Hello,

We supply handling units to builders of packing and palletizing machines, who fit them into their own cells. For the next range we need a floor-standing six-axis robot arm without its cabinet, which we provide. We expect to take 300 a year.

It must carry 45 kg, gripper included, and reach 2546 mm from the first axis to the wrist centre. At full reach the load hangs below the wrist. Closer in, it is also tilted to horizontal, with its centre up to 150 mm in front of the tool flange. The base must turn through at least 300 degrees. To keep pace with the conveyors, the three main axes need 75 degrees a second and the wrist axes 130. If power fails, the arm must hold its load where it is.

Our customers bolt the arm to machine frames and lift it with light cranes, so we ask for 214 kg. It stands on four M20 anchors at 330 by 390 mm. The tool face is ISO 9409-1-100-6-M8. The supply is three-phase 380 V. The halls are dusty and sometimes splashed, so we need IP54. A fitter should be able to change any motor on site.

Our target price is 16,000 euros per arm, ex works.

We assume you work as others in this trade do: your own machining, gear cutting, sheet metal, welding, painting and assembly, with outside suppliers for castings of all kinds, forgings, extrusions, plastic and rubber mouldings, drives and electronics.

Please tell us early where these figures pull against each other.

Kind regards,
Purchasing, handling units

## Design

**What 45 kg at 2546 mm asks of each joint**

The axes sit 165 mm forward and 610 mm up for the shoulder, then 900 mm to the elbow. The wrist centre lies 1469 mm along the forearm and 195 mm above the elbow, which is 1481.9 mm in a straight line. Together, 165 + 900 + 1481.9 = 2546.9 mm. A straight arm needs the elbow at 82.4 degrees, and its range ends at 80. That costs 0.5 mm and leaves 2546.4. A forearm 1 mm shorter would reach 2545.4 and miss by 0.6.

Stretched out, the load alone puts 45 × 9.81 × 2.381 = 1051 N m on the shoulder. The arm's own weight more than doubles that, to an estimated 2330 to 2400 N m. The elbow holds close to 1200 N m. With the load tilted to horizontal, its centre is 198 + 150 = 348 mm from axis 5. That is 154 N m, or about 163 with the wrist's own weight.

**Where 214 kg goes**

Six motors and six reducers able to do this weigh 57 + 70 = 127 kg. That leaves 87 kg for everything else, so weight decides the material. Iron is 2.7 times as dense as aluminium; with walls half as thick, iron castings would still weigh a third more. The links are therefore aluminium A356.

At 300 a year and this price, sand moulds fit better than dies. They also allow closed hollow links, with walls mostly 5 to 14 mm thick.

**Elbow motor on the elbow**

A parallel link would let the elbow motor stay down on the turret. That motor weighs 14.6 kg, so at 900 mm it costs 14.6 × 9.81 × 0.9 = 129 N m, 5% of the shoulder's rating. A link, a crank and their bearings would spend much of that saving and add parts. I put motor 3 in a pocket of the elbow housing, coaxial with its joint. Motor 4 sits behind the housing.

The upper arm is single-sided and screws to the two reducer carriers. Sixteen M12 screws at the shoulder pass 16 × 55 kN × 0.15 × 0.075 m = 9900 N m by friction. The shoulder brake can give 43 × 165 = 7100.

**Turning the turret with cables through its middle**

A motor on axis 1 would block the cables. Motor 1 stands 176 mm to the side instead and drives a 36:140 gear pair into a hollow cycloidal reducer. A sleeve with a 60.3 mm bore keeps the reducer's grease off the cables.

The reducer's bearings carry the whole arm and are the tightest part of the design. By catalogue they allow 3920 N m of tilting, and 7840 for a moment. They see an estimated 2700 standing, and 7400 when the shoulder stops on its brake. The next size up would add about 34 kg, so I keep this one and limit the shoulder to 3600 N m in normal running. That still brings it to full speed in about 0.7 s at full reach. The bearings then see about 3600 + 300 = 3900, and some 90 more while the arm speeds up upward, as its shoulder is 165 mm off axis 1. That may pass the 3920, and the margin under the brake is thin. Both rest on estimates, so they must be recalculated before release with weighed parts and the brake's highest torque. If either fails, the limit or the brake must come down.

**Torque and speed, axis by axis**

| Axis | Motor torque × ratio | Rated at joint | Speed |
|---|---|---|---|
| 1 | 9.55 × 142.9 = 1365 N m | 1100 N m | 100°/s |
| 2 | 19.1 × 165 = 3150 | 2450 | 85°/s |
| 3 | 9.55 × 161 = 1540 | 1220 | 100°/s |
| 4 | 2.4 × 122.2 = 293 | 178 | 150°/s |
| 5 | 2.4 × 120 = 288 | 178 | 150°/s |
| 6 | 1.27 × 80 = 102 | 76 | 220°/s |

Every motor stays below its top speed. The highest share is the elbow's: 100 × 161 / 6 = 2683 rpm of 3000. Axes 1 and 3 share one motor, and axes 4 and 5 share one reducer size, which helps the price.

**A long forearm on a small roll reducer**

The wrist centre is 1279 mm ahead of reducer 4. If the forearm hung on that reducer alone, the load would tilt its bearing with 441 N × 1.279 m = 564 N m, before the forearm's own weight. So a fixed rear tube reaches 466 mm forward and holds a second bearing, 130 × 165 × 18 mm. A torque tube runs inside it and carries the fork. The reducer then turns the forearm, and the two supports, about 450 mm apart, share the bending.

**Keeping the wrist narrow**

Motor 5 in line with its reducer would add its own 144 mm to the wrist's width. It lies across the fork instead, 205 mm behind the bend axis, and a T5 belt in the far cheek drives the reducer. A hollow trunnion in the near cheek carries the other side and lets motor 6's leads through. Motor 6 is coaxial with the tool flange, which is C45 steel, nickel-plated.

**Cables that survive the turning**

The torsion cables bear 180 degrees a metre. A coil in the base gives axis 1 about 1 m of free length for its 165 degrees each way. Axis 4 has 1.2 m for 180 degrees, which is 150 a metre. Glands on four identical bent brackets keep the slack of the shoulder and elbow loops at their own joints. There are no hoses.

Split seals close the pot and the forearm. The upper arm stays open and drained, because its sheathed cables, plated screws and earth point need no dry room. The base has a vent; it holds cables, an earth point and the heads of the reducer's screws.

**Stops that give way first**

The turret turns 165 degrees each way, and a dog meets a soft S355 pin at 168. The pin is meant to bend at about 6000 N m, before the arm is damaged. It is screwed in from outside and can be replaced there. Axes 2 and 3 run on to polyurethane buffers beyond their programmed ranges.

**Building and servicing it**

The waist drive goes into the turret from below, and the turret on to the base. Then come motor 1, the shoulder drive and the upper arm. The elbow is built on the bench and added whole. The rear tube, the torque tube and the bench-built wrist follow, and the covers come after that. The screws of the rear tube and torque tube lie inside and need a 500 mm key.

Motors 1 to 4 unscrew from outside and have plugs. Motor 5 comes out under the belt cover. Motor 6 needs the nose of the wrist taken off. Their couplings lie under the wrist cover.

**Check against the brief**

- **Payload, 45 kg:** to be tested. At full reach with the load hanging, axes 2 and 3 hold an estimated 95 to 98% of their rating. Acceleration comes on top, so the mean torque of your cycles has to be worked out first. A load held straight out at full reach must be lighter.
- **Load centre 150 mm from the flange:** met standing still, 163 of 178 N m, as the load's 154 leaves 24 for the wrist's estimated 9; running cycles are to be tested.
- **Reach, 2546 mm:** met on nominal sizes, 2546.4 with the elbow at 80 degrees, the end of its range. The links' tolerances may together take just under 0.4 mm.
- **Base rotation, 300 degrees:** met, 330.
- **Speeds, 75 and 130 degrees a second:** met by motor speed, at 85 and 150 for the slowest axes. Cycle times depend on your controller, which must keep the 3600 N m shoulder limit.
- **Holding without power:** to be tested. The brakes give 7100 N m at the shoulder against 2400, 3220 at the elbow against 1200, and 384 at axis 5 against 163, well over the static loads.
- **Mass, 214 kg:** missed. The estimate is 246 kg, 15% over. Losing 32 kg would take 27% of the 119 kg that is neither motor nor reducer, so I must ask you before release: can the machine frames and light cranes take 246 kg, or should payload or reach come down?
- **Anchors and tool face:** met, with four 22 mm holes at 330 by 390 mm, and six M8 on a 100 mm circle round a 63 mm recess.
- **380 V:** met; the motors are chosen for drives on that supply.
- **IP54:** to be tested. The open upper arm and vented base need agreement with the test house.
- **Motor change on site:** met in the layout, but the arm must be propped first, because each motor takes its brake with it. The manual must say so, as two warning plates do, one on the turret below motor 2 and one on the upper arm beside motor 3: load off, then upper arm and forearm held by crane or props against falling either way. For the wrist motors the gripper comes off first. Motor 6 takes the most dismantling.
- **Price, 16,000 euros:** not costed. Sand castings, shared motor and reducer sizes, and one cable bracket used four times serve it. Quotes for castings, motors and reducers are still needed.

Two further weak spots remain. The last 15 degrees of the shoulder's forward range need a pedestal; without one, your controller must end that range at 120. Heavy places in the base, pot, upper arm, elbow housing and fork may hide small voids, so the first castings will be X-rayed.

The model stands at 246 kg; the 32 kg are not taken out of it.

design.py (build123d, millimetres) builds the pieces and their assembly, and ends with product, the parts list, where each made piece names the folder of its shop programs. Its other words: bodies: what moves as one, the first standing still; joins: how the copies of a body hold; joints: a tree, each at 0 in the pose drawn; couples: gears, screws, belts and cables; cables: drawn only; order: each copy with the way it comes from, and how far; show: about six seconds of the product at work; stands: false if it is held, hung or bolted down; mounted: what a wall, door or bench holds; yearly: how many are made in a year; spec: the ratings, loads, sizes and flows of such a product; drives: what moves each axis; tools: tool points with their payload. Part 1 of 5:

FILE: design.py
"""Six-axis handling arm, 45 kg payload, 2546 mm reach: sand-cast aluminium links, six servo motors, three cycloidal and three strain wave reducers."""

import math
from functools import cache
from typing import NamedTuple

from build123d import *


class Holes(NamedTuple):
    """Holes that enter a face. kind: "clear", "blind", "tap", "tap through", "tap mouth" (a passage for a plug), "ream" or "ream blind"; sink: diameter and depth of a counterbore."""

    face: Plane
    spots: list
    d: float
    depth: float
    kind: str = "clear"
    sink: tuple = (0, 0)


class Seat(NamedTuple):
    """A stepped bore that enters a face: (diameter, depth) of each step."""

    face: Plane
    steps: list


class Motor(NamedTuple):
    """An AC servo motor with brake and encoder. Pairs are (diameter, length); key is (width, height over the shaft)."""

    side: float
    flange: float
    spigot: tuple
    circle: float
    screw: float
    shaft: tuple
    key: tuple
    rotor: tuple
    stator_end: float
    brake_end: float
    cap: tuple


class Reducer(NamedTuple):
    """A reducer, measured from its output face. front, flange and rear are (diameter, from, to); screws are (circle, count, thread); dowel and port are spots on the output face."""

    output: float
    front: tuple
    flange: tuple
    rear: tuple
    case_screws: tuple
    output_screws: tuple
    dowel: tuple
    port: tuple = ()


class Gear(NamedTuple):
    module: float
    teeth: int
    low: float
    high: float
    tip: float
    shift: float = 0


def facing(origin, normal):
    """The plane of a face, its normal pointing out of the metal."""
    return Plane(origin, x_dir=(0, 1, 0) if abs(Vector(normal).X) > 0.5 else Vector(1, 0, 0) - Vector(normal) * Vector(normal).X, z_dir=normal)


def polar(radius, angle):
    return radius * math.cos(math.radians(angle)), radius * math.sin(math.radians(angle))


def ring_of(circle, count, start=None):
    """Evenly spaced spots on a bolt circle, straddling the axes unless start is given."""
    return [polar(circle / 2, (180 / count if start is None else start) + 360 * k / count) for k in range(count)]


def grid_of(u, v):
    return [(u, v), (-u, v), (-u, -v), (u, -v)]


def zero_mark(origin, normal):
    """One of two holes, on both sides of a joint, that take the pins of the mastering gauge when the axis stands at its zero"""
    return Holes(facing(origin, normal), [(0, 0)], 3, 2, "blind")


def radial(radius, angle, z):
    """A point on an upright cylinder, and the way out from it."""
    return (*polar(radius, angle), z), (*polar(1, angle), 0)


UP, DOWN, NEAR, FAR, FRONT, REAR = (0, 0, 1), (0, 0, -1), (0, -1, 0), (0, 1, 0), (-1, 0, 0), (1, 0, 0)
PITCH = {3: 0.5, 4: 0.7, 5: 0.8, 6: 1, 8: 1.25, 10: 1.5, 12: 1.75, 16: 2}
CLEAR = {3: 3.4, 4: 4.5, 5: 5.5, 6: 6.6, 8: 9, 10: 11, 12: 13.5}
HEAD = {3: 5.5, 4: 7, 5: 8.5, 6: 10, 8: 13, 10: 16, 12: 18}
SOCKET = {3: 2.5, 4: 3, 5: 4, 6: 5, 8: 6, 10: 8, 12: 10}
LEAD_IN, STOCK = 0.5, 3  # at the mouth of a seat, and on cut edges that a hand meets; on the machined faces of a casting
CAST_BEVEL = 1  # what is left of a cast chamfer round a faced pad that no chamfer mill can follow
PLAY, RING_PLAY, SHAFT_PLAY = 0.1, 0.16, 0.02  # off a spigot, the waist ring's spigot, a keyed shaft
GRIP, SLIDE, BEARING_FLOAT = 0.02, 0.02, 2  # on a bearing's journal; round and behind its outer ring, which floats, as a reducer locates each axis
PLUG_THREAD, GREASE_WAY = 14, 8  # the thread in a passage's mouth, and the passage through a reducer
CLOCKING_DOWEL, FLANGE_DOWEL, CLOCKING_PLAY = (8, 20, 11), (4, 10, 6), 0.2  # a pilot locates each link, and a dowel clocks it: diameter, length, and how deep it is pressed in
PRESSURE_ANGLE, BACKLASH = 20, 0.12

# Axes
SHOULDER_FORWARD, SHOULDER_HEIGHT = 165, 610
UPPER_ARM, ELBOW_OFFSET, FOREARM, WRIST_LENGTH = 900, 195, 1469, 198
SHOULDER_POSE, ELBOW_POSE, BEND_POSE = 48, -21.5, -87  # back from upright, up from square, up from straight
WAIST_RANGE, SHOULDER_RANGE, ELBOW_RANGE = (-165, 165), (-135, 70), (-75, 80)
ROLL_RANGE, BEND_RANGE, FLANGE_RANGE = (-180, 180), (-120, 120), (-360, 360)

# Motors; spigots, bolt circles and shafts of the 180, 110, 80 and 60 servo frames
MOTOR_180 = Motor(168, 18, (114.3, 4), 200, 12, (35, 58), (10, 3), (104, 88), 130, 212, (88, 42))
MOTOR_110 = Motor(110, 12, (95, 4), 130, 8, (19, 55), (6, 2.5), (52, 50), 100, 166, (66, 44))
MOTOR_80 = Motor(80, 8, (70, 3), 90, 6, (19, 35), (6, 2.5), (44, 48), 78, 118, (66, 26))
MOTOR_60 = Motor(60, 7, (50, 3), 70, 5, (14, 30), (5, 2), (30, 46), 70, 106, (50, 24))
MOTOR_RIBS, POWER_SOCKET, SIGNAL_SOCKET, WRIST_SOCKET, SOCKET_HEIGHT = 20, 23, 17, 12, 14  # M23, M17 and M12 circular connectors
SHAFT_TAPS = {MOTOR_180: (12, 28), MOTOR_110: (6, 16), MOTOR_60: (5, 14)}  # DIN 332 centres, which take the draw screws

# Reducers
WAIST_REDUCER = Reducer(190, (205, 10, 32), (250, 32, 56), (205, 56, 88), (228, 12, 10), (150, 12, 12), (0, -75), (0, 75))
SHOULDER_REDUCER = Reducer(184, (205, 12, 45), (250, 45, 69), (205, 69, 105), (228, 16, 10), (150, 16, 12), (0, -50), (-46, 0))
ELBOW_REDUCER = Reducer(160, (182, 12, 36), (221, 36, 54), (182, 54, 82), (204, 16, 10), (126, 12, 12), (0, 42), (40, 14))
WRIST_REDUCER = Reducer(92, (116, 4, 26), (142, 26, 36), (112, 36, 50), (130, 12, 6), (72, 8, 8), (36, 0))
FLANGE_REDUCER = Reducer(68, (86, 8, 15), (113, 15, 23), (90, 23, 49), (102, 8, 5), (46, 8, 6), (23, 0))
WAIST_RATIO, SHOULDER_RATIO, ELBOW_RATIO, WRIST_RATIO, FLANGE_RATIO = 36.75, 165, 161, 100, 80
# Reducer 1's bearings allow a tilting moment of 3920 N m, and 7840 for a moment. At full reach with 45 kg they carry 2700, and 7400 when axis 2 stops on its brake.
# So the controller's load model holds axis 2 to 3600 N m in normal running, which brings it to full speed in 0.7 s at that reach
INPUT_SLEEVE, HOLLOW_SHAFT, HOLLOW_KEY, HOLLOW_COLLAR, HOLLOW_END, BEND_END = 50, (45, 36), (6, 2), (52, 54, 57), 90, 72  # the collar's diameter, from and to; where the input shafts of reducers 4 and 5 end
BEND_SHAFT, BEND_KEY, INPUT_TEETH = 20, (6, 2.5), (30, 30)  # the input shaft of reducer 5; diameter and length of an input gear's toothed end
O_RING_CORD, O_RING_GROOVE, PORT_RING, RING_LEAD_IN = 2.5, (3.4, 2), 10, (1, 3)  # the lead-in of a bore that an O-ring enters: a side, and long
WAIST_HOLLOW, CARRIER_WASHER = 70, (13, 24, 2.5)  # the bore of reducer 1; ISO 7089 M12

# Stops, beyond the ranges: axis 1 at 168 each way, axis 2 at 144 forward and 73 back, axis 3 at 82 down and 87 up. The last 15 degrees of axis 2's forward range need a pedestal
# Axis 1: a dog in the waist ring meets a ductile steel pin on the base. The pin bears the drive's 2900 N m without yielding, and gives at 6000, before the arm does; a runaway at full speed and reach, 900 J, bends it by some 50 degrees
# Its square foot is screwed into a slot from outside. With axis 1 at zero it stands in a window of the ring's skirt, where it is seen and changed
STOP_R, STOP_ANGLE, STOP_WINDOW = 176, 60, 80
STOP_FOOT, STOP_NECK, STOP_PLAY = (28, 56), (24, 40), 0.2  # side and length under the deck; diameter and length over it
STOP_SLOT_DEPTH, STOP_SLOT_HALF, STOP_CORNER, STOP_FLARE = STOP_FOOT[1] + 1, (STOP_FOOT[0] + STOP_PLAY) / 2, 6.5, (19, 12)  # the flare: where it starts, and its width
WAIST_BUFFER, BUFFER_STRETCH, DOG_WIDTH = (42, 20), 1.5, 30  # a sleeve on the pin's head: diameter, height
SHOULDER_BUFFER, BACK_BUFFER = (34, 12, 8, 11), (50, 30, 10, 16)  # diameter, height, and the stud's thread and length
BACK_STOP, BACK_TAB, BACK_STOP_R = 73, 58, 205  # where axis 2 stops; the angle of the arm's tab from the arm's axis; the buffer's distance from axis 2
# Axis 3: a lug of the upper arm has a buffer on each side. Falling at full speed and reach, 274 J, the forearm is braked within the 7 degrees before the buffer and its first 4 mm
ELBOW_STOPS, ARM_LUG, ARM_LUG_Y, LUG_DRAFT = (-82, 87), (-8, 21, 682, 726), (60, 108), 0.02  # where axis 3 stops; the lug's front, back, lower and upper side at half height, and its top and root
DOWN_BUFFER, ELBOW_BUFFER, ELBOW_BUFFER_T, ELBOW_BUFFER_SEAT = (40, 20, 10, 14), (-14, 22, -22, 22), 26, 13  # a stud buffer in front; behind, a block whose sides are measured from its screw

# Bearings and lip seals (bore, outside, width)
CENTRE_BEARING, ROLL_BEARING, BEND_BEARING = (80, 100, 10), (130, 165, 18), (70, 90, 10)  # 6816, 6826, 6814
WAVE_SPRING, WAVES, WAVE_PRESS = (2.5, 0.6), 5, 0.2  # width and thickness of the spring behind a floating outer ring; how much further it is bent than it sits, each way
GEAR_CIRCLIP, BEARING_CIRCLIP = (45, 42.5, 1.75, 1.85, 4.7), (130, 127, 2.5, 2.65, 4)  # DIN 471 and form SW: shaft, groove, thickness, the groove's width, the ring's width
WAIST_SEAL, INPUT_SEAL, ROLL_SEAL, FOREARM_SEAL = (68, 85, 8), (INPUT_SLEEVE, 68, 8), (34, 45, 7), (150, 170, 15)  # DIN 3760
SEAL_CONES = {WAIST_SEAL[0]: (64, 6), ROLL_SEAL[0]: (31, 4.5), FOREARM_SEAL[0]: (145, 5)}  # the lead-in of each seal's shaft: diameter at the tip, and length

# Split press seals (bore, length), which shut a bore round the cables and clamp them; how much they swell when their plates are drawn up
TRUNK_PLUG, ROLL_PLUG, PLUG_SQUEEZE = (72, 24), (47, 18), 4
LANES = {  # the power and the encoder cable of each motor: diameter, and place in the bundle
    "Waist": ((11, -13.5, -12.5), (6, 13, -13)),
    "Shoulder": ((13, -12.5, 13), (6, -21, 0)),
    "Elbow": ((11, 0, -14.5), (6, 13, 0)),
    "Roll": ((7.5, 0, 13), (6, -13, 0)),
    "Bend": ((7.5, -4.5, 4.5), (6, -4.5, -4.5)),
    "Flange": ((7.5, 4.5, 4.5), (6, 4.5, -4.5)),
}
ARM_EARTH, BASE_EARTH, EARTH_CORE = (4, 10, 10), (4, 20, -4), 3
LOOP_SLEEVE = 42  # a zipped aramid braid round the loops at axes 2 and 3, which keeps the cables together and chips off them

# Base
CONE_R, CONE_TOP_R, CONE_TOP, NECK_R, NECK_TOP, BASE_WALL = 205, 200, 158, 163, 188, 7
FOOT_REACH, FOOT_ROOT, FOOT_TIP, FOOT_HEIGHT, FOOT_BLEND, FOOT_ANGLE = 300, 72, 52, 27, 26, 50
ANCHOR_SPACING, DOWEL = (330, 390), (16, 40)
FOOT_TURNS = [FOOT_ANGLE, 180 - FOOT_ANGLE, 180 + FOOT_ANGLE, -FOOT_ANGLE]
PAD_FACE, PAD_HALF, PAD_TOP = 206, 85, 184
DECK_UNDER, DECK_TOP, DECK_WALL, BASE_RIB = 160, 184, 9, 10
RIB_TURNS = [*FOOT_TURNS, 24, 90, 156, 204, 270, 336]
WAIST_OUTPUT_Z, WAIST_COLLAR, WAIST_BORE = 176, (76, 5), 60.3
DUCT_WINDOW, DUCT_Z = 84, 78
BASE_SEAT = Seat(facing((0, 0, DECK_TOP), UP), [(WAIST_REDUCER.output, DECK_TOP - WAIST_OUTPUT_Z), (WAIST_COLLAR[0], DECK_TOP - WAIST_OUTPUT_Z + WAIST_COLLAR[1]), (62, DECK_TOP - DECK_UNDER)])
WAIST_CARRIER_HOLES = Holes(facing((0, 0, DECK_UNDER), DOWN), ring_of(*WAIST_REDUCER.output_screws[:2]), CLEAR[12], WAIST_OUTPUT_Z - DECK_UNDER, sink=(25, 2))
ANCHOR_HOLES = Holes(facing((0, 0, FOOT_HEIGHT), UP), grid_of(ANCHOR_SPACING[0] / 2, ANCHOR_SPACING[1] / 2), 22, FOOT_HEIGHT, sink=(40, 2))
DOWEL_HOLES = Holes(facing((0, 0, FOOT_HEIGHT), UP), [(187, -160), (-187, 160)], DOWEL[0], FOOT_HEIGHT, "ream")
STOP_AT = Rot(0, 0, STOP_ANGLE) * Pos(STOP_R, 0, DECK_TOP)
STOP_HOLES = Holes(facing((STOP_FOOT[0] / 2, 0, 0), REAR), [(0, -14), (0, -42)], CLEAR[8], STOP_FOOT[0])
STOP_TAPS = Holes(Plane(STOP_AT * STOP_HOLES.face.offset(-STOP_FOOT[0]).location), STOP_HOLES.spots, 8, 14, "tap")
WAIST_FLOOR = facing((0, 0, WAIST_OUTPUT_Z), UP)
WAIST_CLOCKING = Holes(WAIST_FLOOR, [WAIST_REDUCER.dowel], CLOCKING_DOWEL[0] + CLOCKING_PLAY, WAIST_OUTPUT_Z - DECK_UNDER)
WAIST_INLET = Holes(facing(*radial(NECK_R + 1, 90, 168)), [(0, 0)], 12, NECK_R + 3 - WAIST_REDUCER.port[1], "tap mouth")  # grease goes in under reducer 1, and up through it
WAIST_RISER = Holes(WAIST_FLOOR, [WAIST_REDUCER.port], GREASE_WAY, 5, "blind")
BASE_BOND = Holes(WAIST_CARRIER_HOLES.face, [(48, 0)], 5, 9, "tap", WAIST_CARRIER_HOLES.sink)
BASE_MARK = zero_mark(*radial(CONE_TOP_R + 0.5, 105, 146))
POT_SPOTS = grid_of(72, 62)
POT_TAPS = Holes(facing((PAD_FACE, 0, 104), REAR), POT_SPOTS, 8, 16, "tap")
EARTH_TAPS = Holes(facing((0, -PAD_HALF, 171), NEAR), [(158, 0), (178, 0)], 8, 10, "tap", (16, 3))
VENT_HOLE = Holes(facing(*radial(CONE_TOP_R + 0.6, 181, 138)), [(0, 0)], 10, 12)

# Cable pot
POT_X, POT_R, POT_TOP, POT_BOTTOM, POT_WALL, POT_FLANGE, DUCT_HALF = 466, 78, 203, 2, 5, 11, (58, 33)
POT_BLOCK = (333, 66, 50, 239)  # middle, length, width, top
POT_DECK, POT_MOUTH, POST_TOP = (173, 181), 118, 16
BOARD, BOARD_CORNER, BOARD_SPOTS = (88, 74, 1.6), 5, grid_of(38, 31)
PLATE_D, PLATE_T, GASKET_T, GASKET_SET = 138, 2.28, 1, 0.8
BASE_SOCKETS = {"power": ((-27, 0), 40), "signal": ((29, 0), 32)}  # place and thread of the M40 and M32 bulkhead connectors
POT_HOLES = Holes(facing((PAD_FACE + POT_FLANGE, 0, 104), REAR), POT_SPOTS, CLEAR[8], POT_FLANGE)
PLATE_TAPS = Holes(facing((POT_X, 0, POT_DECK[1]), UP), ring_of(128, 4), 5, POT_DECK[1] - POT_DECK[0], "tap through")
BOARD_TAPS = Holes(facing((POT_X, 0, POT_BOTTOM), DOWN), BOARD_SPOTS, 3, POST_TOP - POT_BOTTOM, "tap through")
POT_DRAIN = Holes(facing((POT_X, POT_R, POT_DECK[1] + 3), FAR), [(0, 0)], 5, 8)
POT_SEAT = Seat(facing((PAD_FACE, 0, DUCT_Z), FRONT), [TRUNK_PLUG, (62, 28)])
POT_BOND = Holes(facing((POT_X, 0, 150), UP), [polar(52, 75)], 5, 9, "tap")
EARTH_STUD, CLINCH_STUD, LOCK_WASHER = (0, 39), (5, 25), (5.3, 10, 0.6)  # a self-clinching stud, which leaves no way for water; DIN 6798 A
EARTH_BAR, EARTH_TERMINALS, TERMINAL = (56, 18, 9), [(u, v) for v in (-4, 4) for u in (-24, -17, -10, 10, 17, 24)], (4.3, 7)  # on the stud, under the plate; a terminal's diameter and depth
CELL, CELL_AT, CELL_TOP, HOLDER_THREAD, HOLDER_CAP_THREAD, HOLDER_DEPTH = (14.5, 50.5), (0, -42), 8, 22, 18, 50  # an AA cell in a panel holder, changed from outside

# Waist ring
RING_R, RING_BOTTOM, RING_TOP, RING_FLANGE, RING_SPIGOT, RING_CIRCLE, RING_GROOVE = 209, 190, 249, 13, (298, 4), 382, 308
RING_LEDGE = WAIST_OUTPUT_Z + WAIST_REDUCER.flange[1]
RING_SEAT = Seat(facing((0, 0, RING_LEDGE), UP), [(WAIST_REDUCER.front[0], RING_LEDGE - RING_BOTTOM)])
WAIST_CASE_TAPS = Holes(RING_SEAT.face, ring_of(*WAIST_REDUCER.case_screws[:2]), 10, RING_LEDGE - RING_BOTTOM, "tap through")
RING_HOLES = Holes(facing((0, 0, RING_TOP - RING_FLANGE), DOWN), ring_of(RING_CIRCLE, 12), CLEAR[10], RING_FLANGE, sink=(18, 2))
LEDGE_R, BOWL_R, RING_LAND_R = 126, 128, 138
RING_DOWEL_HOLE = Holes(facing((0, 0, RING_TOP), UP), [polar(172, 105)], CLOCKING_DOWEL[0], RING_FLANGE, "ream")
RING_MARK = zero_mark(*radial(RING_R - 1, 105, 200))

# Turret
DISC_R, DISC_TOP, STEP_R, STEP_TOP, HOUSE_R, HOUSE_TOP, TURRET_WALL = 238, 293, 226, 317, 190, 368, 7
DRUM_R, DRUM_NEAR, DRUM_FAR, WEB_FRONT, WEB_REAR = 154, -70, 55, -222, -30
SHOULDER_MOTOR_Y, SHOULDER_OUTPUT_Y, MOTOR_BOSS_R = -78, 87, 120
WEB_HOLE = (-140, 433, 44)
WEB_BLEND = 220
REAR_SWEEP, GUSSET_RUN_OUT = 15, (DRUM_NEAR - 3, 566, 120)  # the angle at which the upright's rear wall meets the drum; the gusset's blend into the drum's face: y, z, radius
LEDGE_RELIEF, RELIEF_CORNER = 5, 8  # the cast groove round reducer 2's ledge
WAIST_MOTOR_ANGLE, SHELF_BOSS_R, SHELF_SEAT, SHELF_TOP, SHELF_SIDE, SHELF_SPIGOT = -8, 59, 370, 394, 174, (86, 4)
WAIST_PINION, CENTRE_GEAR = Gear(2, 36, 284, 304, 76), Gear(2, 140, 285, 301, 284)
WAIST_MOTOR_AT = polar(WAIST_PINION.module * (WAIST_PINION.teeth + CENTRE_GEAR.teeth) / 2, WAIST_MOTOR_ANGLE)
CEILING, ROOF_UNDER, CENTRE_BOSS_TOP = STEP_TOP - TURRET_WALL, HOUSE_TOP - 8, 372
GEAR_ROOM_R, WELL_R, WELL_FLOOR, TURRET_RIB, WEB_WALL, WEB_REAR_WALL = 146, 42, 280, 7, 9, 12
SIDE_BOSS = (polar(188, -52), 26)  # beside motor 1
SHOULDER_LEDGE = SHOULDER_OUTPUT_Y - SHOULDER_REDUCER.flange[2]
MOTOR_STEPS = [(MOTOR_180.spigot[0], 5), (INPUT_SEAL[1], 6 + INPUT_SEAL[2]), (56, 18)]
MOTOR_WALL, SEAL_BOSS = 10, (50, 64)  # the wall under motors 2 and 3, and its boss round the input seal: radius at the top and at the foot
TURRET_SEAT = Seat(facing((0, 0, RING_TOP), DOWN), [(RING_SPIGOT[0], 9)])
CENTRE_SEAT = Seat(facing((0, 0, CEILING), DOWN), [(CENTRE_BEARING[1] + SLIDE, CENTRE_BEARING[2] + BEARING_FLOAT), (WAIST_SEAL[1], CENTRE_BEARING[2] + BEARING_FLOAT + WAIST_SEAL[2]), (TRUNK_PLUG[0], CENTRE_BOSS_TOP - CEILING)])
SHELF_BORE = Seat(facing((*WAIST_MOTOR_AT, SHELF_SEAT), UP), [(SHELF_SPIGOT[0], 14)])
SHOULDER_MOTOR_SEAT = Seat(facing((-SHOULDER_FORWARD, SHOULDER_MOTOR_Y, SHOULDER_HEIGHT), NEAR), MOTOR_STEPS)
SHOULDER_SEAT = Seat(facing((-SHOULDER_FORWARD, SHOULDER_LEDGE, SHOULDER_HEIGHT), FAR), [(SHOULDER_REDUCER.rear[0], 19)])
RING_TAPS = Holes(TURRET_SEAT.face, RING_HOLES.spots, 10, 21, "tap")
TURRET_CLOCKING = Holes(TURRET_SEAT.face, [(u, -v) for u, v in RING_DOWEL_HOLE.spots], CLOCKING_DOWEL[0] + CLOCKING_PLAY, 10, "blind")
SHELF_CIRCLE = 102
SHELF_TAPS = Holes(SHELF_BORE.face, ring_of(SHELF_CIRCLE, 6), 6, 14, "tap")
FED_BOSSES = [RING_TAPS.spots[k] for k in (1, 2, 4, 7, 8, 10)]  # these run up to the deck, where risers feed them; the others are chilled
SHOULDER_MOTOR_TAPS = Holes(SHOULDER_MOTOR_SEAT.face, ring_of(MOTOR_180.circle, 4), 12, 20, "tap")
SHOULDER_CASE_TAPS = Holes(SHOULDER_SEAT.face, ring_of(*SHOULDER_REDUCER.case_screws[:2]), 10, 19, "tap through")
STOP_LUG_Y = (114, 148)
SHOULDER_BUFFER_TAP = Holes(facing((-188, sum(STOP_LUG_Y) / 2, 367), Vector(-1, 0, 1).normalized()), [(0, 0)], SHOULDER_BUFFER[2], 13, "tap")
BACK_BUFFER_AT = Pos(-SHOULDER_FORWARD, sum(STOP_LUG_Y) / 2, SHOULDER_HEIGHT) * Rot(0, BACK_STOP + BACK_TAB, 0) * Pos(BACK_BUFFER[1], 0, BACK_STOP_R) * Rot(0, -90, 0)
BACK_BUFFER_TAP = Holes(Plane(BACK_BUFFER_AT), [(0, 0)], BACK_BUFFER[2], 19, "tap")
TURRET_PLUGS = [  # the outlet of axis 2; the side port and the outlet of axis 1
    Holes(facing((-196, -22, 778), UP), [(0, 0)], 10, 30, "tap through"),
    Holes(facing(*radial(DISC_R, 186, 276)), [(0, 0)], 10, 50, "tap mouth", (16, 4)),
    Holes(facing((44, -112, HOUSE_TOP), UP), [(0, 0)], 10, HOUSE_TOP - CEILING, "tap mouth"),
]
TURRET_MARK = zero_mark((DRUM_R - SHOULDER_FORWARD, DRUM_FAR - 9, SHOULDER_HEIGHT), REAR)
GUIDE_SPOTS = [(-16, 0), (16, 0)]
TURRET_GUIDE_TAPS = Holes(facing((66, 126, 394), UP), GUIDE_SPOTS, 6, 11, "tap")
SIGN, SIGN_T, SIGN_SPOTS = (-50, 50, -10, 24), 1, [(-28, 0), (0, 0), (28, 0)]  # the warning plates at motors 2 and 3: sides measured from the middle screw, thickness, screws
TURRET_SIGN_TAPS = Holes(facing((-130, DRUM_NEAR + 2, 384), NEAR), SIGN_SPOTS, 6, WEB_WALL, "tap through")

# Motor shelf, about the motor's axis from the turret's boss up
SHELF_T = SHELF_TOP - SHELF_SEAT
SHELF_MOTOR_SEAT = Seat(facing((0, 0, SHELF_T), UP), [(MOTOR_180.spigot[0], 5), (78, SHELF_T + SHELF_SPIGOT[1])])
SHELF_HOLES = Holes(facing((0, 0, SHELF_T - 5), UP), ring_of(SHELF_CIRCLE, 6), CLEAR[6], SHELF_T - 5, sink=(11, 10))
SHELF_MOTOR_TAPS = Holes(SHELF_MOTOR_SEAT.face, ring_of(MOTOR_180.circle, 4), 12, SHELF_T, "tap through")

# Upper arm: z from axis 2 toward axis 3. Rows: z, middle, half width at the crease, near face and its half width, far face and its half width
ARM_CREASE, ARM_WALL, HUB_R, HUB_NEAR, HUB_FAR, HEAD_R, HEAD_NEAR, HEAD_FAR = 135, 7, 153, 60, 182, 138, 104, 203
ARM_ROWS = [
    (60, 0, 137, 62, 128, 178, 100),
    (140, 0, 115, 62, 99, 178, 86),
    (220, 0, 102, 62, 83, 178, 74),
    (300, 0, 96, 63, 77, 179, 68),
    (380, -1, 93, 67, 75, 181, 66),
    (460, -3, 91, 75, 74, 184, 64),
    (540, -6, 91, 85, 73, 188, 63),
    (620, -11, 93, 96, 73, 193, 64),
    (700, -15, 101, 104, 79, 197, 70),
    (780, -13, 114, 106, 95, 199, 80),
    (860, -2, 126, 106, 117, 199, 90),
]
HUB_MOUTH, HEAD_MOUTH, HUB_FLOOR, HEAD_FLOOR, ELBOW_OUTPUT_Y = 98, 82, 102, 136, 122
# A well's wall ties each reducer's seat to the far face, so that both hubs are closed rings. Axis 1's 2900 N m give 55 MPa at most, and 12 mm at the tool
WELL_WALL, WELL_TAPER, ARM_WINDOW, WINDOW_RIM, ARM_DRAIN = 6, 3, 70, 8, 22  # the width of the cables' window toward the shaft, and its rim over the wall; the core prints, which also drain the arm
HUB_SEAT = Seat(facing((0, SHOULDER_OUTPUT_Y - 8, 0), NEAR), [(SHOULDER_REDUCER.output, 8)])
HEAD_SEAT = Seat(facing((0, ELBOW_OUTPUT_Y - 8, UPPER_ARM), NEAR), [(ELBOW_REDUCER.output, 8)])
HUB_HOLES = Holes(facing((0, HUB_FLOOR, 0), FAR), ring_of(*SHOULDER_REDUCER.output_screws[:2]), CLEAR[12], HUB_FLOOR - SHOULDER_OUTPUT_Y)
HEAD_HOLES = Holes(facing((0, HEAD_FLOOR, UPPER_ARM), FAR), ring_of(*ELBOW_REDUCER.output_screws[:2]), CLEAR[12], HEAD_FLOOR - ELBOW_OUTPUT_Y)
ARM_GUIDE_TAPS = [Holes(facing((0, HUB_FLOOR, 46), FAR), GUIDE_SPOTS, 6, 8, "tap"), Holes(facing((0, HEAD_FLOOR, UPPER_ARM - 6), FAR), GUIDE_SPOTS, 6, 8, "tap")]
ARM_FLOORS = [(HUB_HOLES, SHOULDER_REDUCER), (HEAD_HOLES, ELBOW_REDUCER)]
ARM_CLOCKING = [Holes(floor.face, [(r.dowel[0], -r.dowel[1])], CLOCKING_DOWEL[0] + CLOCKING_PLAY, floor.depth) for floor, r in ARM_FLOORS]
ARM_PLUGS = [Holes(floor.face, [(r.port[0], -r.port[1])], 10, floor.depth, "tap through") for floor, r in ARM_FLOORS]  # grease goes in here, and through reducers 2 and 3
ARM_BOND = Holes(HUB_HOLES.face, [(46, 0)], 5, 9, "tap")
ARM_MARKS = [zero_mark((HUB_R - 1.7, HUB_NEAR + 11, 0), REAR), zero_mark((HEAD_R - 1.3, HEAD_NEAR + 11, UPPER_ARM), REAR)]
ELBOW_BUFFER_TAP = Holes(facing((ARM_LUG[1] + 0.5 - ELBOW_BUFFER[0], 99, 702), NEAR), [(0, 0)], 8, 14, "tap through")
DOWN_BUFFER_TAP = Holes(facing((ARM_LUG[0], 78, 705), (-1, -LUG_DRAFT, 0)), [(0, 0)], DOWN_BUFFER[2], 17, "tap")
CLAMP_TAPS = Holes(facing((6, 92, 622), NEAR), SIGN_SPOTS, 6, 13, "tap through")  # these hold the warning plate at motor 3
DRESS_TAPS = [Holes(facing((x, y, z), NEAR), [(0, 0)], 5, 10, "tap through") for x, y, z in ((28, 64, 342), (-38, 86, 560))]

# Elbow housing: axis 3 at the origin, the forearm toward -x
ELBOW_R, ELBOW_FAR, ELBOW_LIP, ELBOW_MOTOR_Y, ELBOW_WALL, POCKET_HALF = 144, 100, -35, -20, 6, 100
ELBOW_LUG_R, ELBOW_LUG_Y = 198, (58, 96)
BARREL_R, BARREL_FRONT, BARREL_REAR, ROLL_MOTOR_X, ROLL_MOTOR_ANGLE = 113, -195, -86, -62, 174
ELBOW_PAD, ROLL_PAD = (87, 16), (59, 10)  # under motors 3 and 4: half the side, and the corner
# A coved saddle ties the barrel's rear to the drum, and runs out to both side walls of the web. Rows: y, x and z of the cove's corner, z of its foot
SADDLE_ROWS = [(-82, -131, 118, 121), (ELBOW_LIP + 1, ROLL_MOTOR_X - 1, 114, 117), (54, ROLL_MOTOR_X - 1, 127, 138), (ELBOW_FAR - 2, BARREL_REAR - 1, 120, 134)]
SADDLE_HALF, SADDLE_Z, SADDLE_COVE = 40, (96, 170), 26
ELBOW_RIM, ELBOW_MOUTH_R = facing((0, ELBOW_FAR, 0), FAR), 136
ROLL_OUTPUT_X, TUBE_CIRCLE = -190, 154
ROLL_PINION, ROLL_GEAR = Gear(2, 36, 0, 18, 76), Gear(2, 44, 0, 16, 92)
ROLL_MOTOR_AT = polar(ROLL_PINION.module * (ROLL_PINION.teeth + ROLL_GEAR.teeth) / 2, ROLL_MOTOR_ANGLE)
ROLL_ROOM_R, ROLL_WELL_R, ROLL_ROOM_WALL = 53, 43, 5  # the grease chamber of axis 4, round the gear and round the pinion
ELBOW_PRINTS, ELBOW_PRINT_D = [(-156, 78), (-140, 252)], 28  # the prints of the dry room's core, on the far side
ELBOW_LEDGE, ROLL_LEDGE = ELBOW_OUTPUT_Y - ELBOW_REDUCER.flange[2], ROLL_OUTPUT_X + WRIST_REDUCER.flange[2] - BARREL_FRONT
ELBOW_MOTOR_SEAT = Seat(facing((0, ELBOW_MOTOR_Y, 0), NEAR), MOTOR_STEPS)
ELBOW_SEAT = Seat(facing((0, ELBOW_LEDGE, 0), FAR), [(ELBOW_REDUCER.rear[0], 16)])
ROLL_SEAT = Seat(facing((BARREL_FRONT, 0, ELBOW_OFFSET), FRONT), [(WRIST_REDUCER.flange[0] + 1, ROLL_LEDGE), (WRIST_REDUCER.rear[0], ROLL_LEDGE + 16)])
ROLL_MOTOR_SEAT = Seat(facing((ROLL_MOTOR_X, ROLL_MOTOR_AT[0], ELBOW_OFFSET + ROLL_MOTOR_AT[1]), REAR), [(MOTOR_110.spigot[0], 5), (80, 16)])
ROLL_SEAL_SEAT = Seat(facing((ROLL_MOTOR_X, 0, ELBOW_OFFSET), REAR), [ROLL_PLUG, (ROLL_SEAL[1], 30), (38, 34)])
ELBOW_MOTOR_TAPS = Holes(ELBOW_MOTOR_SEAT.face, SHOULDER_MOTOR_TAPS.spots, 12, 20, "tap")
ELBOW_CASE_TAPS = Holes(ELBOW_SEAT.face, ring_of(*ELBOW_REDUCER.case_screws[:2]), 10, 16, "tap through")
ROLL_CASE_TAPS = Holes(ROLL_SEAT.face.offset(-ROLL_LEDGE), ring_of(*WRIST_REDUCER.case_screws[:2]), 6, 12, "tap")
TUBE_TAPS = Holes(ROLL_SEAT.face, ring_of(TUBE_CIRCLE, 16), 6, 15, "tap")
ROLL_MOTOR_TAPS = Holes(ROLL_MOTOR_SEAT.face, ring_of(MOTOR_110.circle, 4), 8, 16, "tap through")
ELBOW_GUIDE_TAPS = Holes(facing((ROLL_MOTOR_X, 56, ELBOW_OFFSET), REAR), [(v, u) for u, v in GUIDE_SPOTS], 6, 10, "tap")
ELBOW_PLUGS = [  # drain and outlet of axis 4, at the pinion; its inlet on the far side, behind the wave generator; the outlet of axis 3
    Holes(facing((-170, -BARREL_R, 175), NEAR), [(0, 0)], 10, 17, "tap through", (16, 5)),
    Holes(facing((-168, -BARREL_R, 220), NEAR), [(0, 0)], 10, 19, "tap through", (16, 6)),
    Holes(facing((-126, BARREL_R, ELBOW_OFFSET), FAR), [(0, 0)], 10, BARREL_R - ROLL_ROOM_R + 1, "tap mouth", (16, 3)),
    Holes(facing((ELBOW_R, 30, 0), REAR), [(0, 0)], 10, 26, "tap through", (16, 14)),
]
PORT_EDGE = 0.6  # the ports open on round, sloping faces, so their chamfers are this much wider across
ELBOW_DRESS_TAP = Holes(facing((-101, ROLL_MOTOR_AT[0] - 54, ELBOW_OFFSET + ROLL_MOTOR_AT[1]), NEAR), [(0, 0)], 5, 6, "tap")
ELBOW_MARK = zero_mark((ELBOW_R, ELBOW_FAR - 8, 0), REAR)
ELBOW_DRAIN = Holes(facing((-102, -23, -112), DOWN), [(0, 0)], 6, 12)  # at the foot of the dry room
ELBOW_EYE = Holes(facing((-4, 74, -157), NEAR), [(0, 0)], 10, 22)

# Rear tube, from the elbow's face forward
TUBE_R, TUBE_LENGTH, TUBE_WALL, TUBE_FLANGE_R, TUBE_FLANGE, TUBE_LEDGE, TUBE_MOUTH, TUBE_SEAT_LENGTH = 91, 466, 6, 114, 16, 12, 128, 48
TUBE_SEAT = ROLL_BEARING[1] + SLIDE
TUBE_MARK = zero_mark((TUBE_R, 0, TUBE_LENGTH - 24), REAR)
TUBE_SPIGOT = (ROLL_SEAT.steps[0][0] - PLAY, 4)
TUBE_HOLES = Holes(facing((0, 0, TUBE_LEDGE), UP), TUBE_TAPS.spots, CLEAR[6], TUBE_LEDGE)

# Torque tube, from the output of reducer 4 forward
PARTING_GAP = 5
TORQUE_LENGTH = ROLL_OUTPUT_X - BARREL_FRONT + TUBE_LENGTH + PARTING_GAP
TORQUE_D, TORQUE_BORE, TORQUE_LEDGE, TORQUE_MOUTH, TORQUE_HEAD, ROLL_COLLAR, FORK_CIRCLE = 102, 92, 12, 54, (FOREARM_SEAL[0], 26), (58, 3), 132
TORQUE_SHOULDER = TORQUE_LENGTH - TORQUE_HEAD[1] - 2
TORQUE_HEAD_BORE, ROLL_GRIP, CIRCLIP_LAND = 108, 0.04, 7  # the bearing has C3 clearance for this grip; the journal behind the circlip
TORQUE_HOLES = Holes(facing((0, 0, TORQUE_LEDGE), UP), ring_of(*WRIST_REDUCER.output_screws[:2]), CLEAR[8], TORQUE_LEDGE)
TORQUE_CLOCKING = Holes(facing((0, 0, 0), DOWN), [WRIST_REDUCER.dowel], CLOCKING_DOWEL[0] + CLOCKING_PLAY, TORQUE_LEDGE)
FORK_TAPS = Holes(facing((0, 0, TORQUE_LENGTH), UP), ring_of(FORK_CIRCLE, 8), 8, 17, "tap")
TORQUE_DOWEL_HOLES = Holes(FORK_TAPS.face, ring_of(FORK_CIRCLE, 2, 0), CLOCKING_DOWEL[0], 11, "ream blind")

# Fork with its front tube: the wrist centre at the origin, the elbow toward +x
FORK_END = FOREARM + ROLL_OUTPUT_X - TORQUE_LENGTH
STEM_R, STEM_WALL, STEM_FLANGE_R, STEM_FLANGE, STEM_ROOT_BORE = 69, 8, 89, 26, 47
FLUTE, FLUTE_FLOOR, FLUTE_CORNER = (98, 20), 53, 3.5
CHEEK_R, BOSS_R, CHEEK_LENGTH, GAP_HALF, GAP_END, NEAR_RIM, FAR_RIM, FORK_WALL = 72, 95, 203, 71, 153, -108, 122, 6
STEM_BOSSES = [339, 488]
BEND_OUTPUT_Y, BEND_PLATE_Y, BEND_MOTOR_X, TRUNNION_Y, BELT_Y = 66, 102, 205, -83, (119, 135)
BEND_LEDGE = BEND_OUTPUT_Y + WRIST_REDUCER.flange[1]
BEND_SEAT = Seat(facing((0, BEND_LEDGE, 0), FAR), [(WRIST_REDUCER.front[0], BEND_LEDGE - GAP_HALF)])
TRUNNION_SEAT = Seat(facing((0, TRUNNION_Y, 0), NEAR), [(BEND_BEARING[1] + 1, -TRUNNION_Y - GAP_HALF)])
BEND_CASE_TAPS = Holes(BEND_SEAT.face, ROLL_CASE_TAPS.spots, 6, 13, "tap")
TRUNNION_TAPS = Holes(TRUNNION_SEAT.face, ring_of(104, 6), 6, -TRUNNION_Y - GAP_HALF, "tap through")
BEND_PLATE_TAPS = Holes(facing((BEND_MOTOR_X, BEND_PLATE_Y, 0), FAR), grid_of(14, 49.5), 6, 10, "tap through")
NEAR_SPOTS = [polar(CHEEK_R - 7, a) for a in (120, 240)] + [(CHEEK_LENGTH / 2, s * (CHEEK_R - 7)) for s in (1, -1)] + [(CHEEK_LENGTH + u, v) for u, v in (polar(CHEEK_R - 7, a) for a in (60, -60))]
FAR_SPOTS = [polar(BOSS_R - 7, a) for a in (110, 180, 250)] + [(CHEEK_LENGTH / 2, s * ((BOSS_R + CHEEK_R) / 2 - 7)) for s in (1, -1)] + [(CHEEK_LENGTH + u, v) for u, v in (polar(CHEEK_R - 7, a) for a in (28, -28))]
NEAR_COVER_TAPS = Holes(facing((0, NEAR_RIM, 0), NEAR), NEAR_SPOTS, 4, 10, "tap")
FAR_COVER_TAPS = Holes(facing((0, FAR_RIM, 0), FAR), FAR_SPOTS, 4, 10, "tap")
FORK_HOLES = Holes(facing((FORK_END - STEM_FLANGE, 0, 0), FRONT), FORK_TAPS.spots, CLEAR[8], STEM_FLANGE)
FORK_DOWEL_HOLE = Holes(facing((FORK_END, 0, 0), REAR), TORQUE_DOWEL_HOLES.spots[:1], CLOCKING_DOWEL[0], 11, "ream blind")
FORK_CLOCKING_HOLE = Holes(FORK_DOWEL_HOLE.face, TORQUE_DOWEL_HOLES.spots[1:], CLOCKING_DOWEL[0] + CLOCKING_PLAY, 11, "blind")
STEM_TAPS = Holes(facing((0, 0, STEM_R + 20), UP), [(x, 0) for x in STEM_BOSSES], 6, 9, "tap")
FORK_PLUG = Holes(facing((-110, 84, -31), FRONT), [(0, 0)], 10, 64, "tap mouth")  # leads to the port of reducer 5's crossed roller bearing
FORK_VENT, FORK_STUD = Holes(facing((103, GAP_HALF, 5), NEAR), [(0, 0)], 8, FORK_WALL), (104, -28)
COUPLING, COUPLING_X, COUPLING_APART, COUPLING_CLAMP = (15, 42), 146, 28, (24, 50, 22)  # a half of an M12 coupling, and where the halves meet; the clamp's length, width and height
COUPLING_TAPS = Holes(facing((170, -84, 0), NEAR), [(0, 34), (0, -34)], 5, 12, "tap through")  # a clamp for the power couplings, and one for the encoders'
COUPLING_CLAMP_HOLE = Holes(facing((0, 0, COUPLING_CLAMP[2]), UP), [(0, 0)], CLEAR[5], COUPLING_CLAMP[2], sink=(9.5, 6))
FORK_MARKS = [zero_mark((FORK_END - 10, STEM_FLANGE_R, 0), FAR), zero_mark((0, -GAP_HALF - 5, CHEEK_R), UP)]
COVER_T, COVER_EDGE, BELT_COVER_T, BELT_COVER_WALL = 8, 3, 22, 4
COVER_POCKET = (14, 4)  # in the wrist cover's inside: the rim's width, and the depth
COVER_HOLES = Holes(facing((0, 0, COVER_T), UP), NEAR_SPOTS, CLEAR[4], COVER_T, sink=(8, 4.2))
BELT_COVER_HOLES = Holes(facing((0, 0, BELT_COVER_T), UP), FAR_SPOTS, CLEAR[4], BELT_COVER_T, sink=(8, 10))
BEND_PLATE, BEND_PLATE_T, BELT_TRAVEL = (88, 118, 28), 6.35, 4  # length, height, corner
BELT_BACK = 1  # T5
T5_PITCH, T5_GROOVE, T5_FLANK = 5, (2.96, 1.25), 25  # DIN 7721 form SE: width at the rim and depth, and the flank's angle
MOTOR_PULLEY, BEND_PULLEY = Gear(T5_PITCH / math.pi, 40, 10, 28, 62.85), Gear(T5_PITCH / math.pi, 48, 0, 18, 75.55)

# Tilt housing and nose: the flange toward -z
TILT_R, TILT_HALF, NOSE_R, NOSE_JOINT, NOSE_END, TILT_WALL, TILT_FLOOR, NOSE_SPIGOT = 72, 69, 70, 124, 157, 6, 54, (112, 4)
FLANGE_OUTPUT_Z, CAP_R, CAP_END, CAP_GAP, FLANGE_R, FLANGE_BACK = -180, 64, 176, 1.6, 62.5, 178
TILT_PILOT = Seat(facing((0, TILT_HALF, 0), FAR), [(WRIST_REDUCER.output, TILT_HALF - BEND_OUTPUT_Y), (50, TILT_HALF - TILT_FLOOR)])
TILT_BEARING_SEAT = Seat(facing((0, -TILT_HALF, 0), NEAR), [(BEND_BEARING[1] + SLIDE, BEND_BEARING[2] + BEARING_FLOAT), (86.5, 14)])
NOSE_SEAT = Seat(facing((0, 0, -NOSE_JOINT), DOWN), [(NOSE_SPIGOT[0], 19)])
TILT_HOLES = Holes(facing((0, TILT_FLOOR, 0), NEAR), TORQUE_HOLES.spots, CLEAR[8], BEND_OUTPUT_Y - TILT_FLOOR, sink=(14, 2))
TILT_CLOCKING = Holes(TILT_HOLES.face, [WRIST_REDUCER.dowel], CLOCKING_DOWEL[0], TILT_HOLES.depth, "ream")
TILT_DOWEL_PROUD, TILT_ASIDE = 6, 1.5  # the dowel is pressed into the housing on the bench, and passes the far cheek with the housing held toward the near one
TILT_PAD = facing((1 - TILT_R, 39, -24), FRONT)
NOSE_TAPS = Holes(NOSE_SEAT.face, ring_of(127, 8, 0), 5, 13, "tap")
NOSE_HOLES = Holes(facing((0, 0, -NOSE_END), DOWN), NOSE_TAPS.spots, CLEAR[5], NOSE_END - NOSE_JOINT, sink=(9.5, 14))
FLANGE_CASE_TAPS = Holes(NOSE_HOLES.face, ring_of(*FLANGE_REDUCER.case_screws[:2]), 5, 14, "tap")
FLANGE_MOTOR_Z = NOSE_SPIGOT[1] - NOSE_JOINT
NOSE_FLOOR, FLANGE_MOTOR_RING, FLANGE_CASE_RING, FLANGE_OUTPUT_RING = 8, 53, (FLANGE_REDUCER.rear[0] - 2 * O_RING_GROOVE[1], 34), 22  # the O-rings that shut axis 6's grease in: bores, and the case's groove from the output
FLANGE_MOTOR_TAPS = Holes(facing((0, 0, FLANGE_MOTOR_Z), UP), ring_of(MOTOR_60.circle, 4), 5, NOSE_FLOOR, "tap through")
NOSE_INLET = Holes(facing(*radial(NOSE_R, 22.5, -130.5)), [(0, 0)], 6, NOSE_R - FLANGE_REDUCER.rear[0] / 2, "tap mouth")  # grease goes in behind reducer 6, and out through the tool flange's middle
CAP_HOLES = Holes(facing((0, 0, -CAP_END), DOWN), FLANGE_CASE_TAPS.spots, CLEAR[5], CAP_END + FLANGE_OUTPUT_Z + FLANGE_REDUCER.flange[1], sink=(9.5, 6))
TOOL_FACE, TOOL_RECESS = facing((0, 0, -WRIST_LENGTH), DOWN), (63, 6)  # ISO 9409-1-100-6-M8
TOOL_TAPS = Holes(TOOL_FACE, ring_of(100, 6, 30), 8, 12, "tap")
TOOL_PIN = Holes(TOOL_FACE, [(50, 0)], 8, WRIST_LENGTH - FLANGE_BACK, "ream")
FLANGE_HOLES = Holes(TOOL_FACE.offset(-TOOL_RECESS[1]), ring_of(*FLANGE_REDUCER.output_screws[:2]), CLEAR[6], WRIST_LENGTH + FLANGE_OUTPUT_Z - TOOL_RECESS[1], sink=(11, 6.5))
FLANGE_CLOCKING = Holes(facing((0, 0, FLANGE_OUTPUT_Z), UP), [FLANGE_REDUCER.dowel], FLANGE_DOWEL[0] + CLOCKING_PLAY, 5, "blind")
FLANGE_OUTLET = Holes(FLANGE_HOLES.face, [(0, 0)], 12, FLANGE_HOLES.depth, "tap through")
TILT_MARK, CAP_MARK, FLANGE_MARK = zero_mark((-TILT_R, 10 - TILT_HALF, 0), FRONT), zero_mark((0, CAP_R, 6 - CAP_END), FAR), zero_mark((0, FLANGE_R, 6 - WRIST_LENGTH), FAR)

# Turned pieces: the outside and the bore, each as (diameter, from, to) along z
GEAR_FLANGE, GEAR_WEB = (118, 296), 302
SLEEVE_GROOVE, SLEEVE_LAND = 10, 17  # where the O-ring's groove begins, and where its land ends
WAIST_SLEEVE_TURNED = [(WAIST_COLLAR[0] - PLAY, 0, WAIST_COLLAR[1]), (WAIST_HOLLOW - PLAY, WAIST_COLLAR[1], SLEEVE_LAND), (WAIST_SEAL[0], SLEEVE_LAND, 166)], [(WAIST_BORE, 0, 166)]
ROLL_SLEEVE_TURNED = [(ROLL_COLLAR[0] - PLAY, 0, ROLL_COLLAR[1]), (HOLLOW_SHAFT[1] - PLAY, ROLL_COLLAR[1], SLEEVE_LAND), (ROLL_SEAL[0], SLEEVE_LAND, 111)], [(28, 0, 111)]

WAIST_SLEEVE_FLOOR, ROLL_SLEEVE_FLOOR = (d - 2 * O_RING_GROOVE[1] for d in (WAIST_HOLLOW, HOLLOW_SHAFT[1]))
PINION_FLOOR, PINION_SCREW_SEAT, PINION_TOP, PINION_RELIEF = SHELF_TOP - MOTOR_180.shaft[1], 312, 384, (43, 4.15)  # the shaft's end bears on the floor; the keyway runs out in the relief
WAIST_PINION_TURNED = (
    [(WAIST_PINION.tip, WAIST_PINION.low, WAIST_PINION.high), (53, WAIST_PINION.high, PINION_TOP)],
    [(CLEAR[12], WAIST_PINION.low, PINION_FLOOR), (MOTOR_180.shaft[0], PINION_FLOOR, PINION_TOP)],
)
PINION_SINK = Seat(facing((0, 0, WAIST_PINION.low), DOWN), [(20, PINION_SCREW_SEAT - WAIST_PINION.low)])
STOP_PIN_TURNED = [(STOP_FOOT[0] / 2 - 0.5, 0), (STOP_NECK[0] / 2 + 0.5, 1.5), (STOP_NECK[0] / 2, 6), (STOP_NECK[0] / 2, STOP_NECK[1] - 1), (STOP_NECK[0] / 2 - 1, STOP_NECK[1])]
CENTRE_GEAR_TURNED = (
    [(CENTRE_GEAR.tip, CENTRE_GEAR.low, CENTRE_GEAR.high), (124, CENTRE_GEAR.high, GEAR_WEB), (86, GEAR_WEB, CEILING), (CENTRE_BEARING[0] + GRIP, CEILING, CEILING + CENTRE_BEARING[2])],
    [(258, CENTRE_GEAR.low, GEAR_FLANGE[1] - 2), (GEAR_FLANGE[0], GEAR_FLANGE[1] - 2, GEAR_FLANGE[1]), (72, GEAR_FLANGE[1], CEILING + CENTRE_BEARING[2])],
)
ROLL_PINION_FLOOR, ROLL_PINION_TOP, ROLL_PINION_RELIEF, ROLL_GEAR_WIDTH = 6, 42, (25.5, 4.15), 27
ROLL_PINION_TURNED = (
    [(ROLL_PINION.tip, 0, ROLL_PINION.high), (36, ROLL_PINION.high, ROLL_PINION_TOP)],
    [(CLEAR[6], 0, ROLL_PINION_FLOOR), (MOTOR_110.shaft[0], ROLL_PINION_FLOOR, ROLL_PINION_TOP)],
)
ROLL_GEAR_TURNED = [(ROLL_GEAR.tip, 0, ROLL_GEAR.high), (64, ROLL_GEAR.high, ROLL_GEAR_WIDTH)], [(HOLLOW_SHAFT[0], 0, ROLL_GEAR_WIDTH)]
PULLEY_HUB, PULLEY_FLANGE = 40, (68, 1.5)
MOTOR_PULLEY_TURNED = (
    [(PULLEY_HUB, 0, MOTOR_PULLEY.low - PULLEY_FLANGE[1]), (PULLEY_FLANGE[0], MOTOR_PULLEY.low - PULLEY_FLANGE[1], MOTOR_PULLEY.low), (MOTOR_PULLEY.tip, MOTOR_PULLEY.low, MOTOR_PULLEY.high), (PULLEY_FLANGE[0], MOTOR_PULLEY.high, MOTOR_PULLEY.high + PULLEY_FLANGE[1])],
    [(MOTOR_80.shaft[0], 0, MOTOR_PULLEY.high + PULLEY_FLANGE[1])],
)
BEND_PULLEY_TURNED = [(BEND_PULLEY.tip, 0, BEND_PULLEY.high)], [(BEND_SHAFT, 0, BEND_PULLEY.high)]
TRUNNION_JOURNAL = -TRUNNION_Y - TILT_HALF
TRUNNION_TURNED = (
    [(115, -6, 0), (TRUNNION_SEAT.steps[0][0] - PLAY, 0, TRUNNION_JOURNAL - 2), (75, TRUNNION_JOURNAL - 2, TRUNNION_JOURNAL), (BEND_BEARING[0] + GRIP, TRUNNION_JOURNAL, TRUNNION_JOURNAL + BEND_BEARING[2])],
    [(72, -6, 6), (58, 6, TRUNNION_JOURNAL + BEND_BEARING[2])],
)
NOSE_RING_TURNED = (
    [(2 * NOSE_R, -NOSE_END, -NOSE_JOINT), (NOSE_SPIGOT[0] - PLAY, -NOSE_JOINT, FLANGE_MOTOR_Z)],
    [(FLANGE_REDUCER.rear[0], -NOSE_END, FLANGE_MOTOR_Z - NOSE_FLOOR), (MOTOR_60.spigot[0], FLANGE_MOTOR_Z - NOSE_FLOOR, FLANGE_MOTOR_Z)],
)
CAP_SEAT = FLANGE_OUTPUT_Z + FLANGE_REDUCER.flange[1]
NOSE_CAP_TURNED = [(2 * CAP_R, -CAP_END, -NOSE_END - CAP_GAP)], [(FLANGE_REDUCER.front[0], -CAP_END, CAP_SEAT), (FLANGE_REDUCER.flange[0] + 0.5, CAP_SEAT, -NOSE_END - CAP_GAP)]
TOOL_FLANGE_TURNED = (
    [(2 * FLANGE_R, -WRIST_LENGTH, -186), (118, -186, -FLANGE_BACK)],
    [(TOOL_RECESS[0], -WRIST_LENGTH, TOOL_RECESS[1] - WRIST_LENGTH), (10.3, TOOL_RECESS[1] - WRIST_LENGTH, FLANGE_OUTPUT_Z), (FLANGE_REDUCER.output, FLANGE_OUTPUT_Z, -FLANGE_BACK)],
)
GEAR_HOLES = Holes(facing((0, 0, GEAR_WEB), UP), ring_of(104, 6), CLEAR[6], GEAR_WEB - GEAR_FLANGE[1])
GEAR_WINDOWS = Holes(facing((0, 0, CENTRE_GEAR.high), UP), ring_of(190, 9), 52, 7)
TRUNNION_HOLES = Holes(facing((0, 0, -6), DOWN), TRUNNION_TAPS.spots, CLEAR[6], 6)


def set_screw_hole(bore, key, hub, z):
    """An M5 hole from the hub's skin down on to the key."""
    return Holes(facing((hub / 2, 0, z), REAR), [(0, 0)], 5, (hub - bore) / 2 - key[1], "tap through")


ROLL_GEAR_SET = set_screw_hole(HOLLOW_SHAFT[0], HOLLOW_KEY, 64, 21.5)
MOTOR_PULLEY_SET = set_screw_hole(MOTOR_80.shaft[0], MOTOR_80.key, PULLEY_HUB, 4)
BEND_PULLEY_SET = set_screw_hole(BEND_SHAFT, BEND_KEY, BEND_PULLEY.tip, 9)
KEY_PLAY = 0.3  # over a key. Its flanks bear: DIN 6885, the key h9 in a keyway JS9
GENERATOR_WALL = 6  # screwed on to the end of motor 6's shaft

# Cable guide: foot, and an eye that carries an M50 gland, which clamps the bundle
GUIDE_T, GUIDE_BEND, GUIDE_WIDTH, GUIDE_FOOT, GUIDE_EYE, GUIDE_HEIGHT = 1.9, 2, 62, (-8, 16), 50.5, 38
GLAND, GLAND_THREAD, GLAND_NUT = (50, 55, 22), 10, 5  # thread, across flats, and length over the eye; the lengths of thread and nut


# Features


def outline(points):
    """A face through (u, v) points; a third number rounds that corner."""
    spots, marks = [Vector(p[0], p[1]) for p in points], []
    for k, p in enumerate(points):
        here = spots[k]
        if len(p) < 3 or not p[2]:
            marks.append((here, None, here))
            continue
        back, on = (spots[k - 1] - here).normalized(), (spots[(k + 1) % len(spots)] - here).normalized()
        half = math.radians(back.get_angle(on)) / 2
        marks.append((here + back * (p[2] / math.tan(half)), here + (back + on).normalized() * (p[2] / math.sin(half) - p[2]), here + on * (p[2] / math.tan(half))))
    edges = []
    for (first, middle, last), following in zip(marks, marks[1:] + marks[:1]):
        if middle is not None:
            edges.append(Edge.make_three_point_arc(first, middle, last))
        if (following[0] - last).length > 1e-6:
            edges.append(Edge.make_line(last, following[0]))
    return Face(Wire(edges))


def oblong(u0, u1, v0, v1, corner=0):
    return outline([(u0, v0, corner), (u1, v0, corner), (u1, v1, corner), (u0, v1, corner)])


def disc(d, at=(0, 0)):
    return Pos(*at) * Face(Wire.make_circle(d / 2))


def teardrop(r0, r1, length):
    """Two circles, at 0 and at length along u, and their tangents."""
    angle = math.degrees(math.acos((r0 - r1) / length))
    a, b = Vector(*polar(r0, angle)), Vector(*polar(r1, angle)) + Vector(length, 0)
    c, d = Vector(b.X, -b.Y), Vector(a.X, -a.Y)
    return Face(Wire([Edge.make_line(a, b), Edge.make_three_point_arc(b, (length + r1, 0), c), Edge.make_line(c, d), Edge.make_three_point_arc(d, (-r0, 0), a)]))


def pad(shape, low, high, at=Plane.XY, mode=Mode.ADD):
    """Extrudes a flat shape from low to high along the plane's normal."""
    return extrude([at.offset(low) * s for s in (shape if isinstance(shape, list) else [shape])], high - low, dir=at.z_dir, mode=mode)


def across(shape, y0, y1, mode=Mode.ADD):
    """Extrudes an (x, z) shape along y."""
    return pad(shape, -y1, -y0, Plane.XZ, mode)
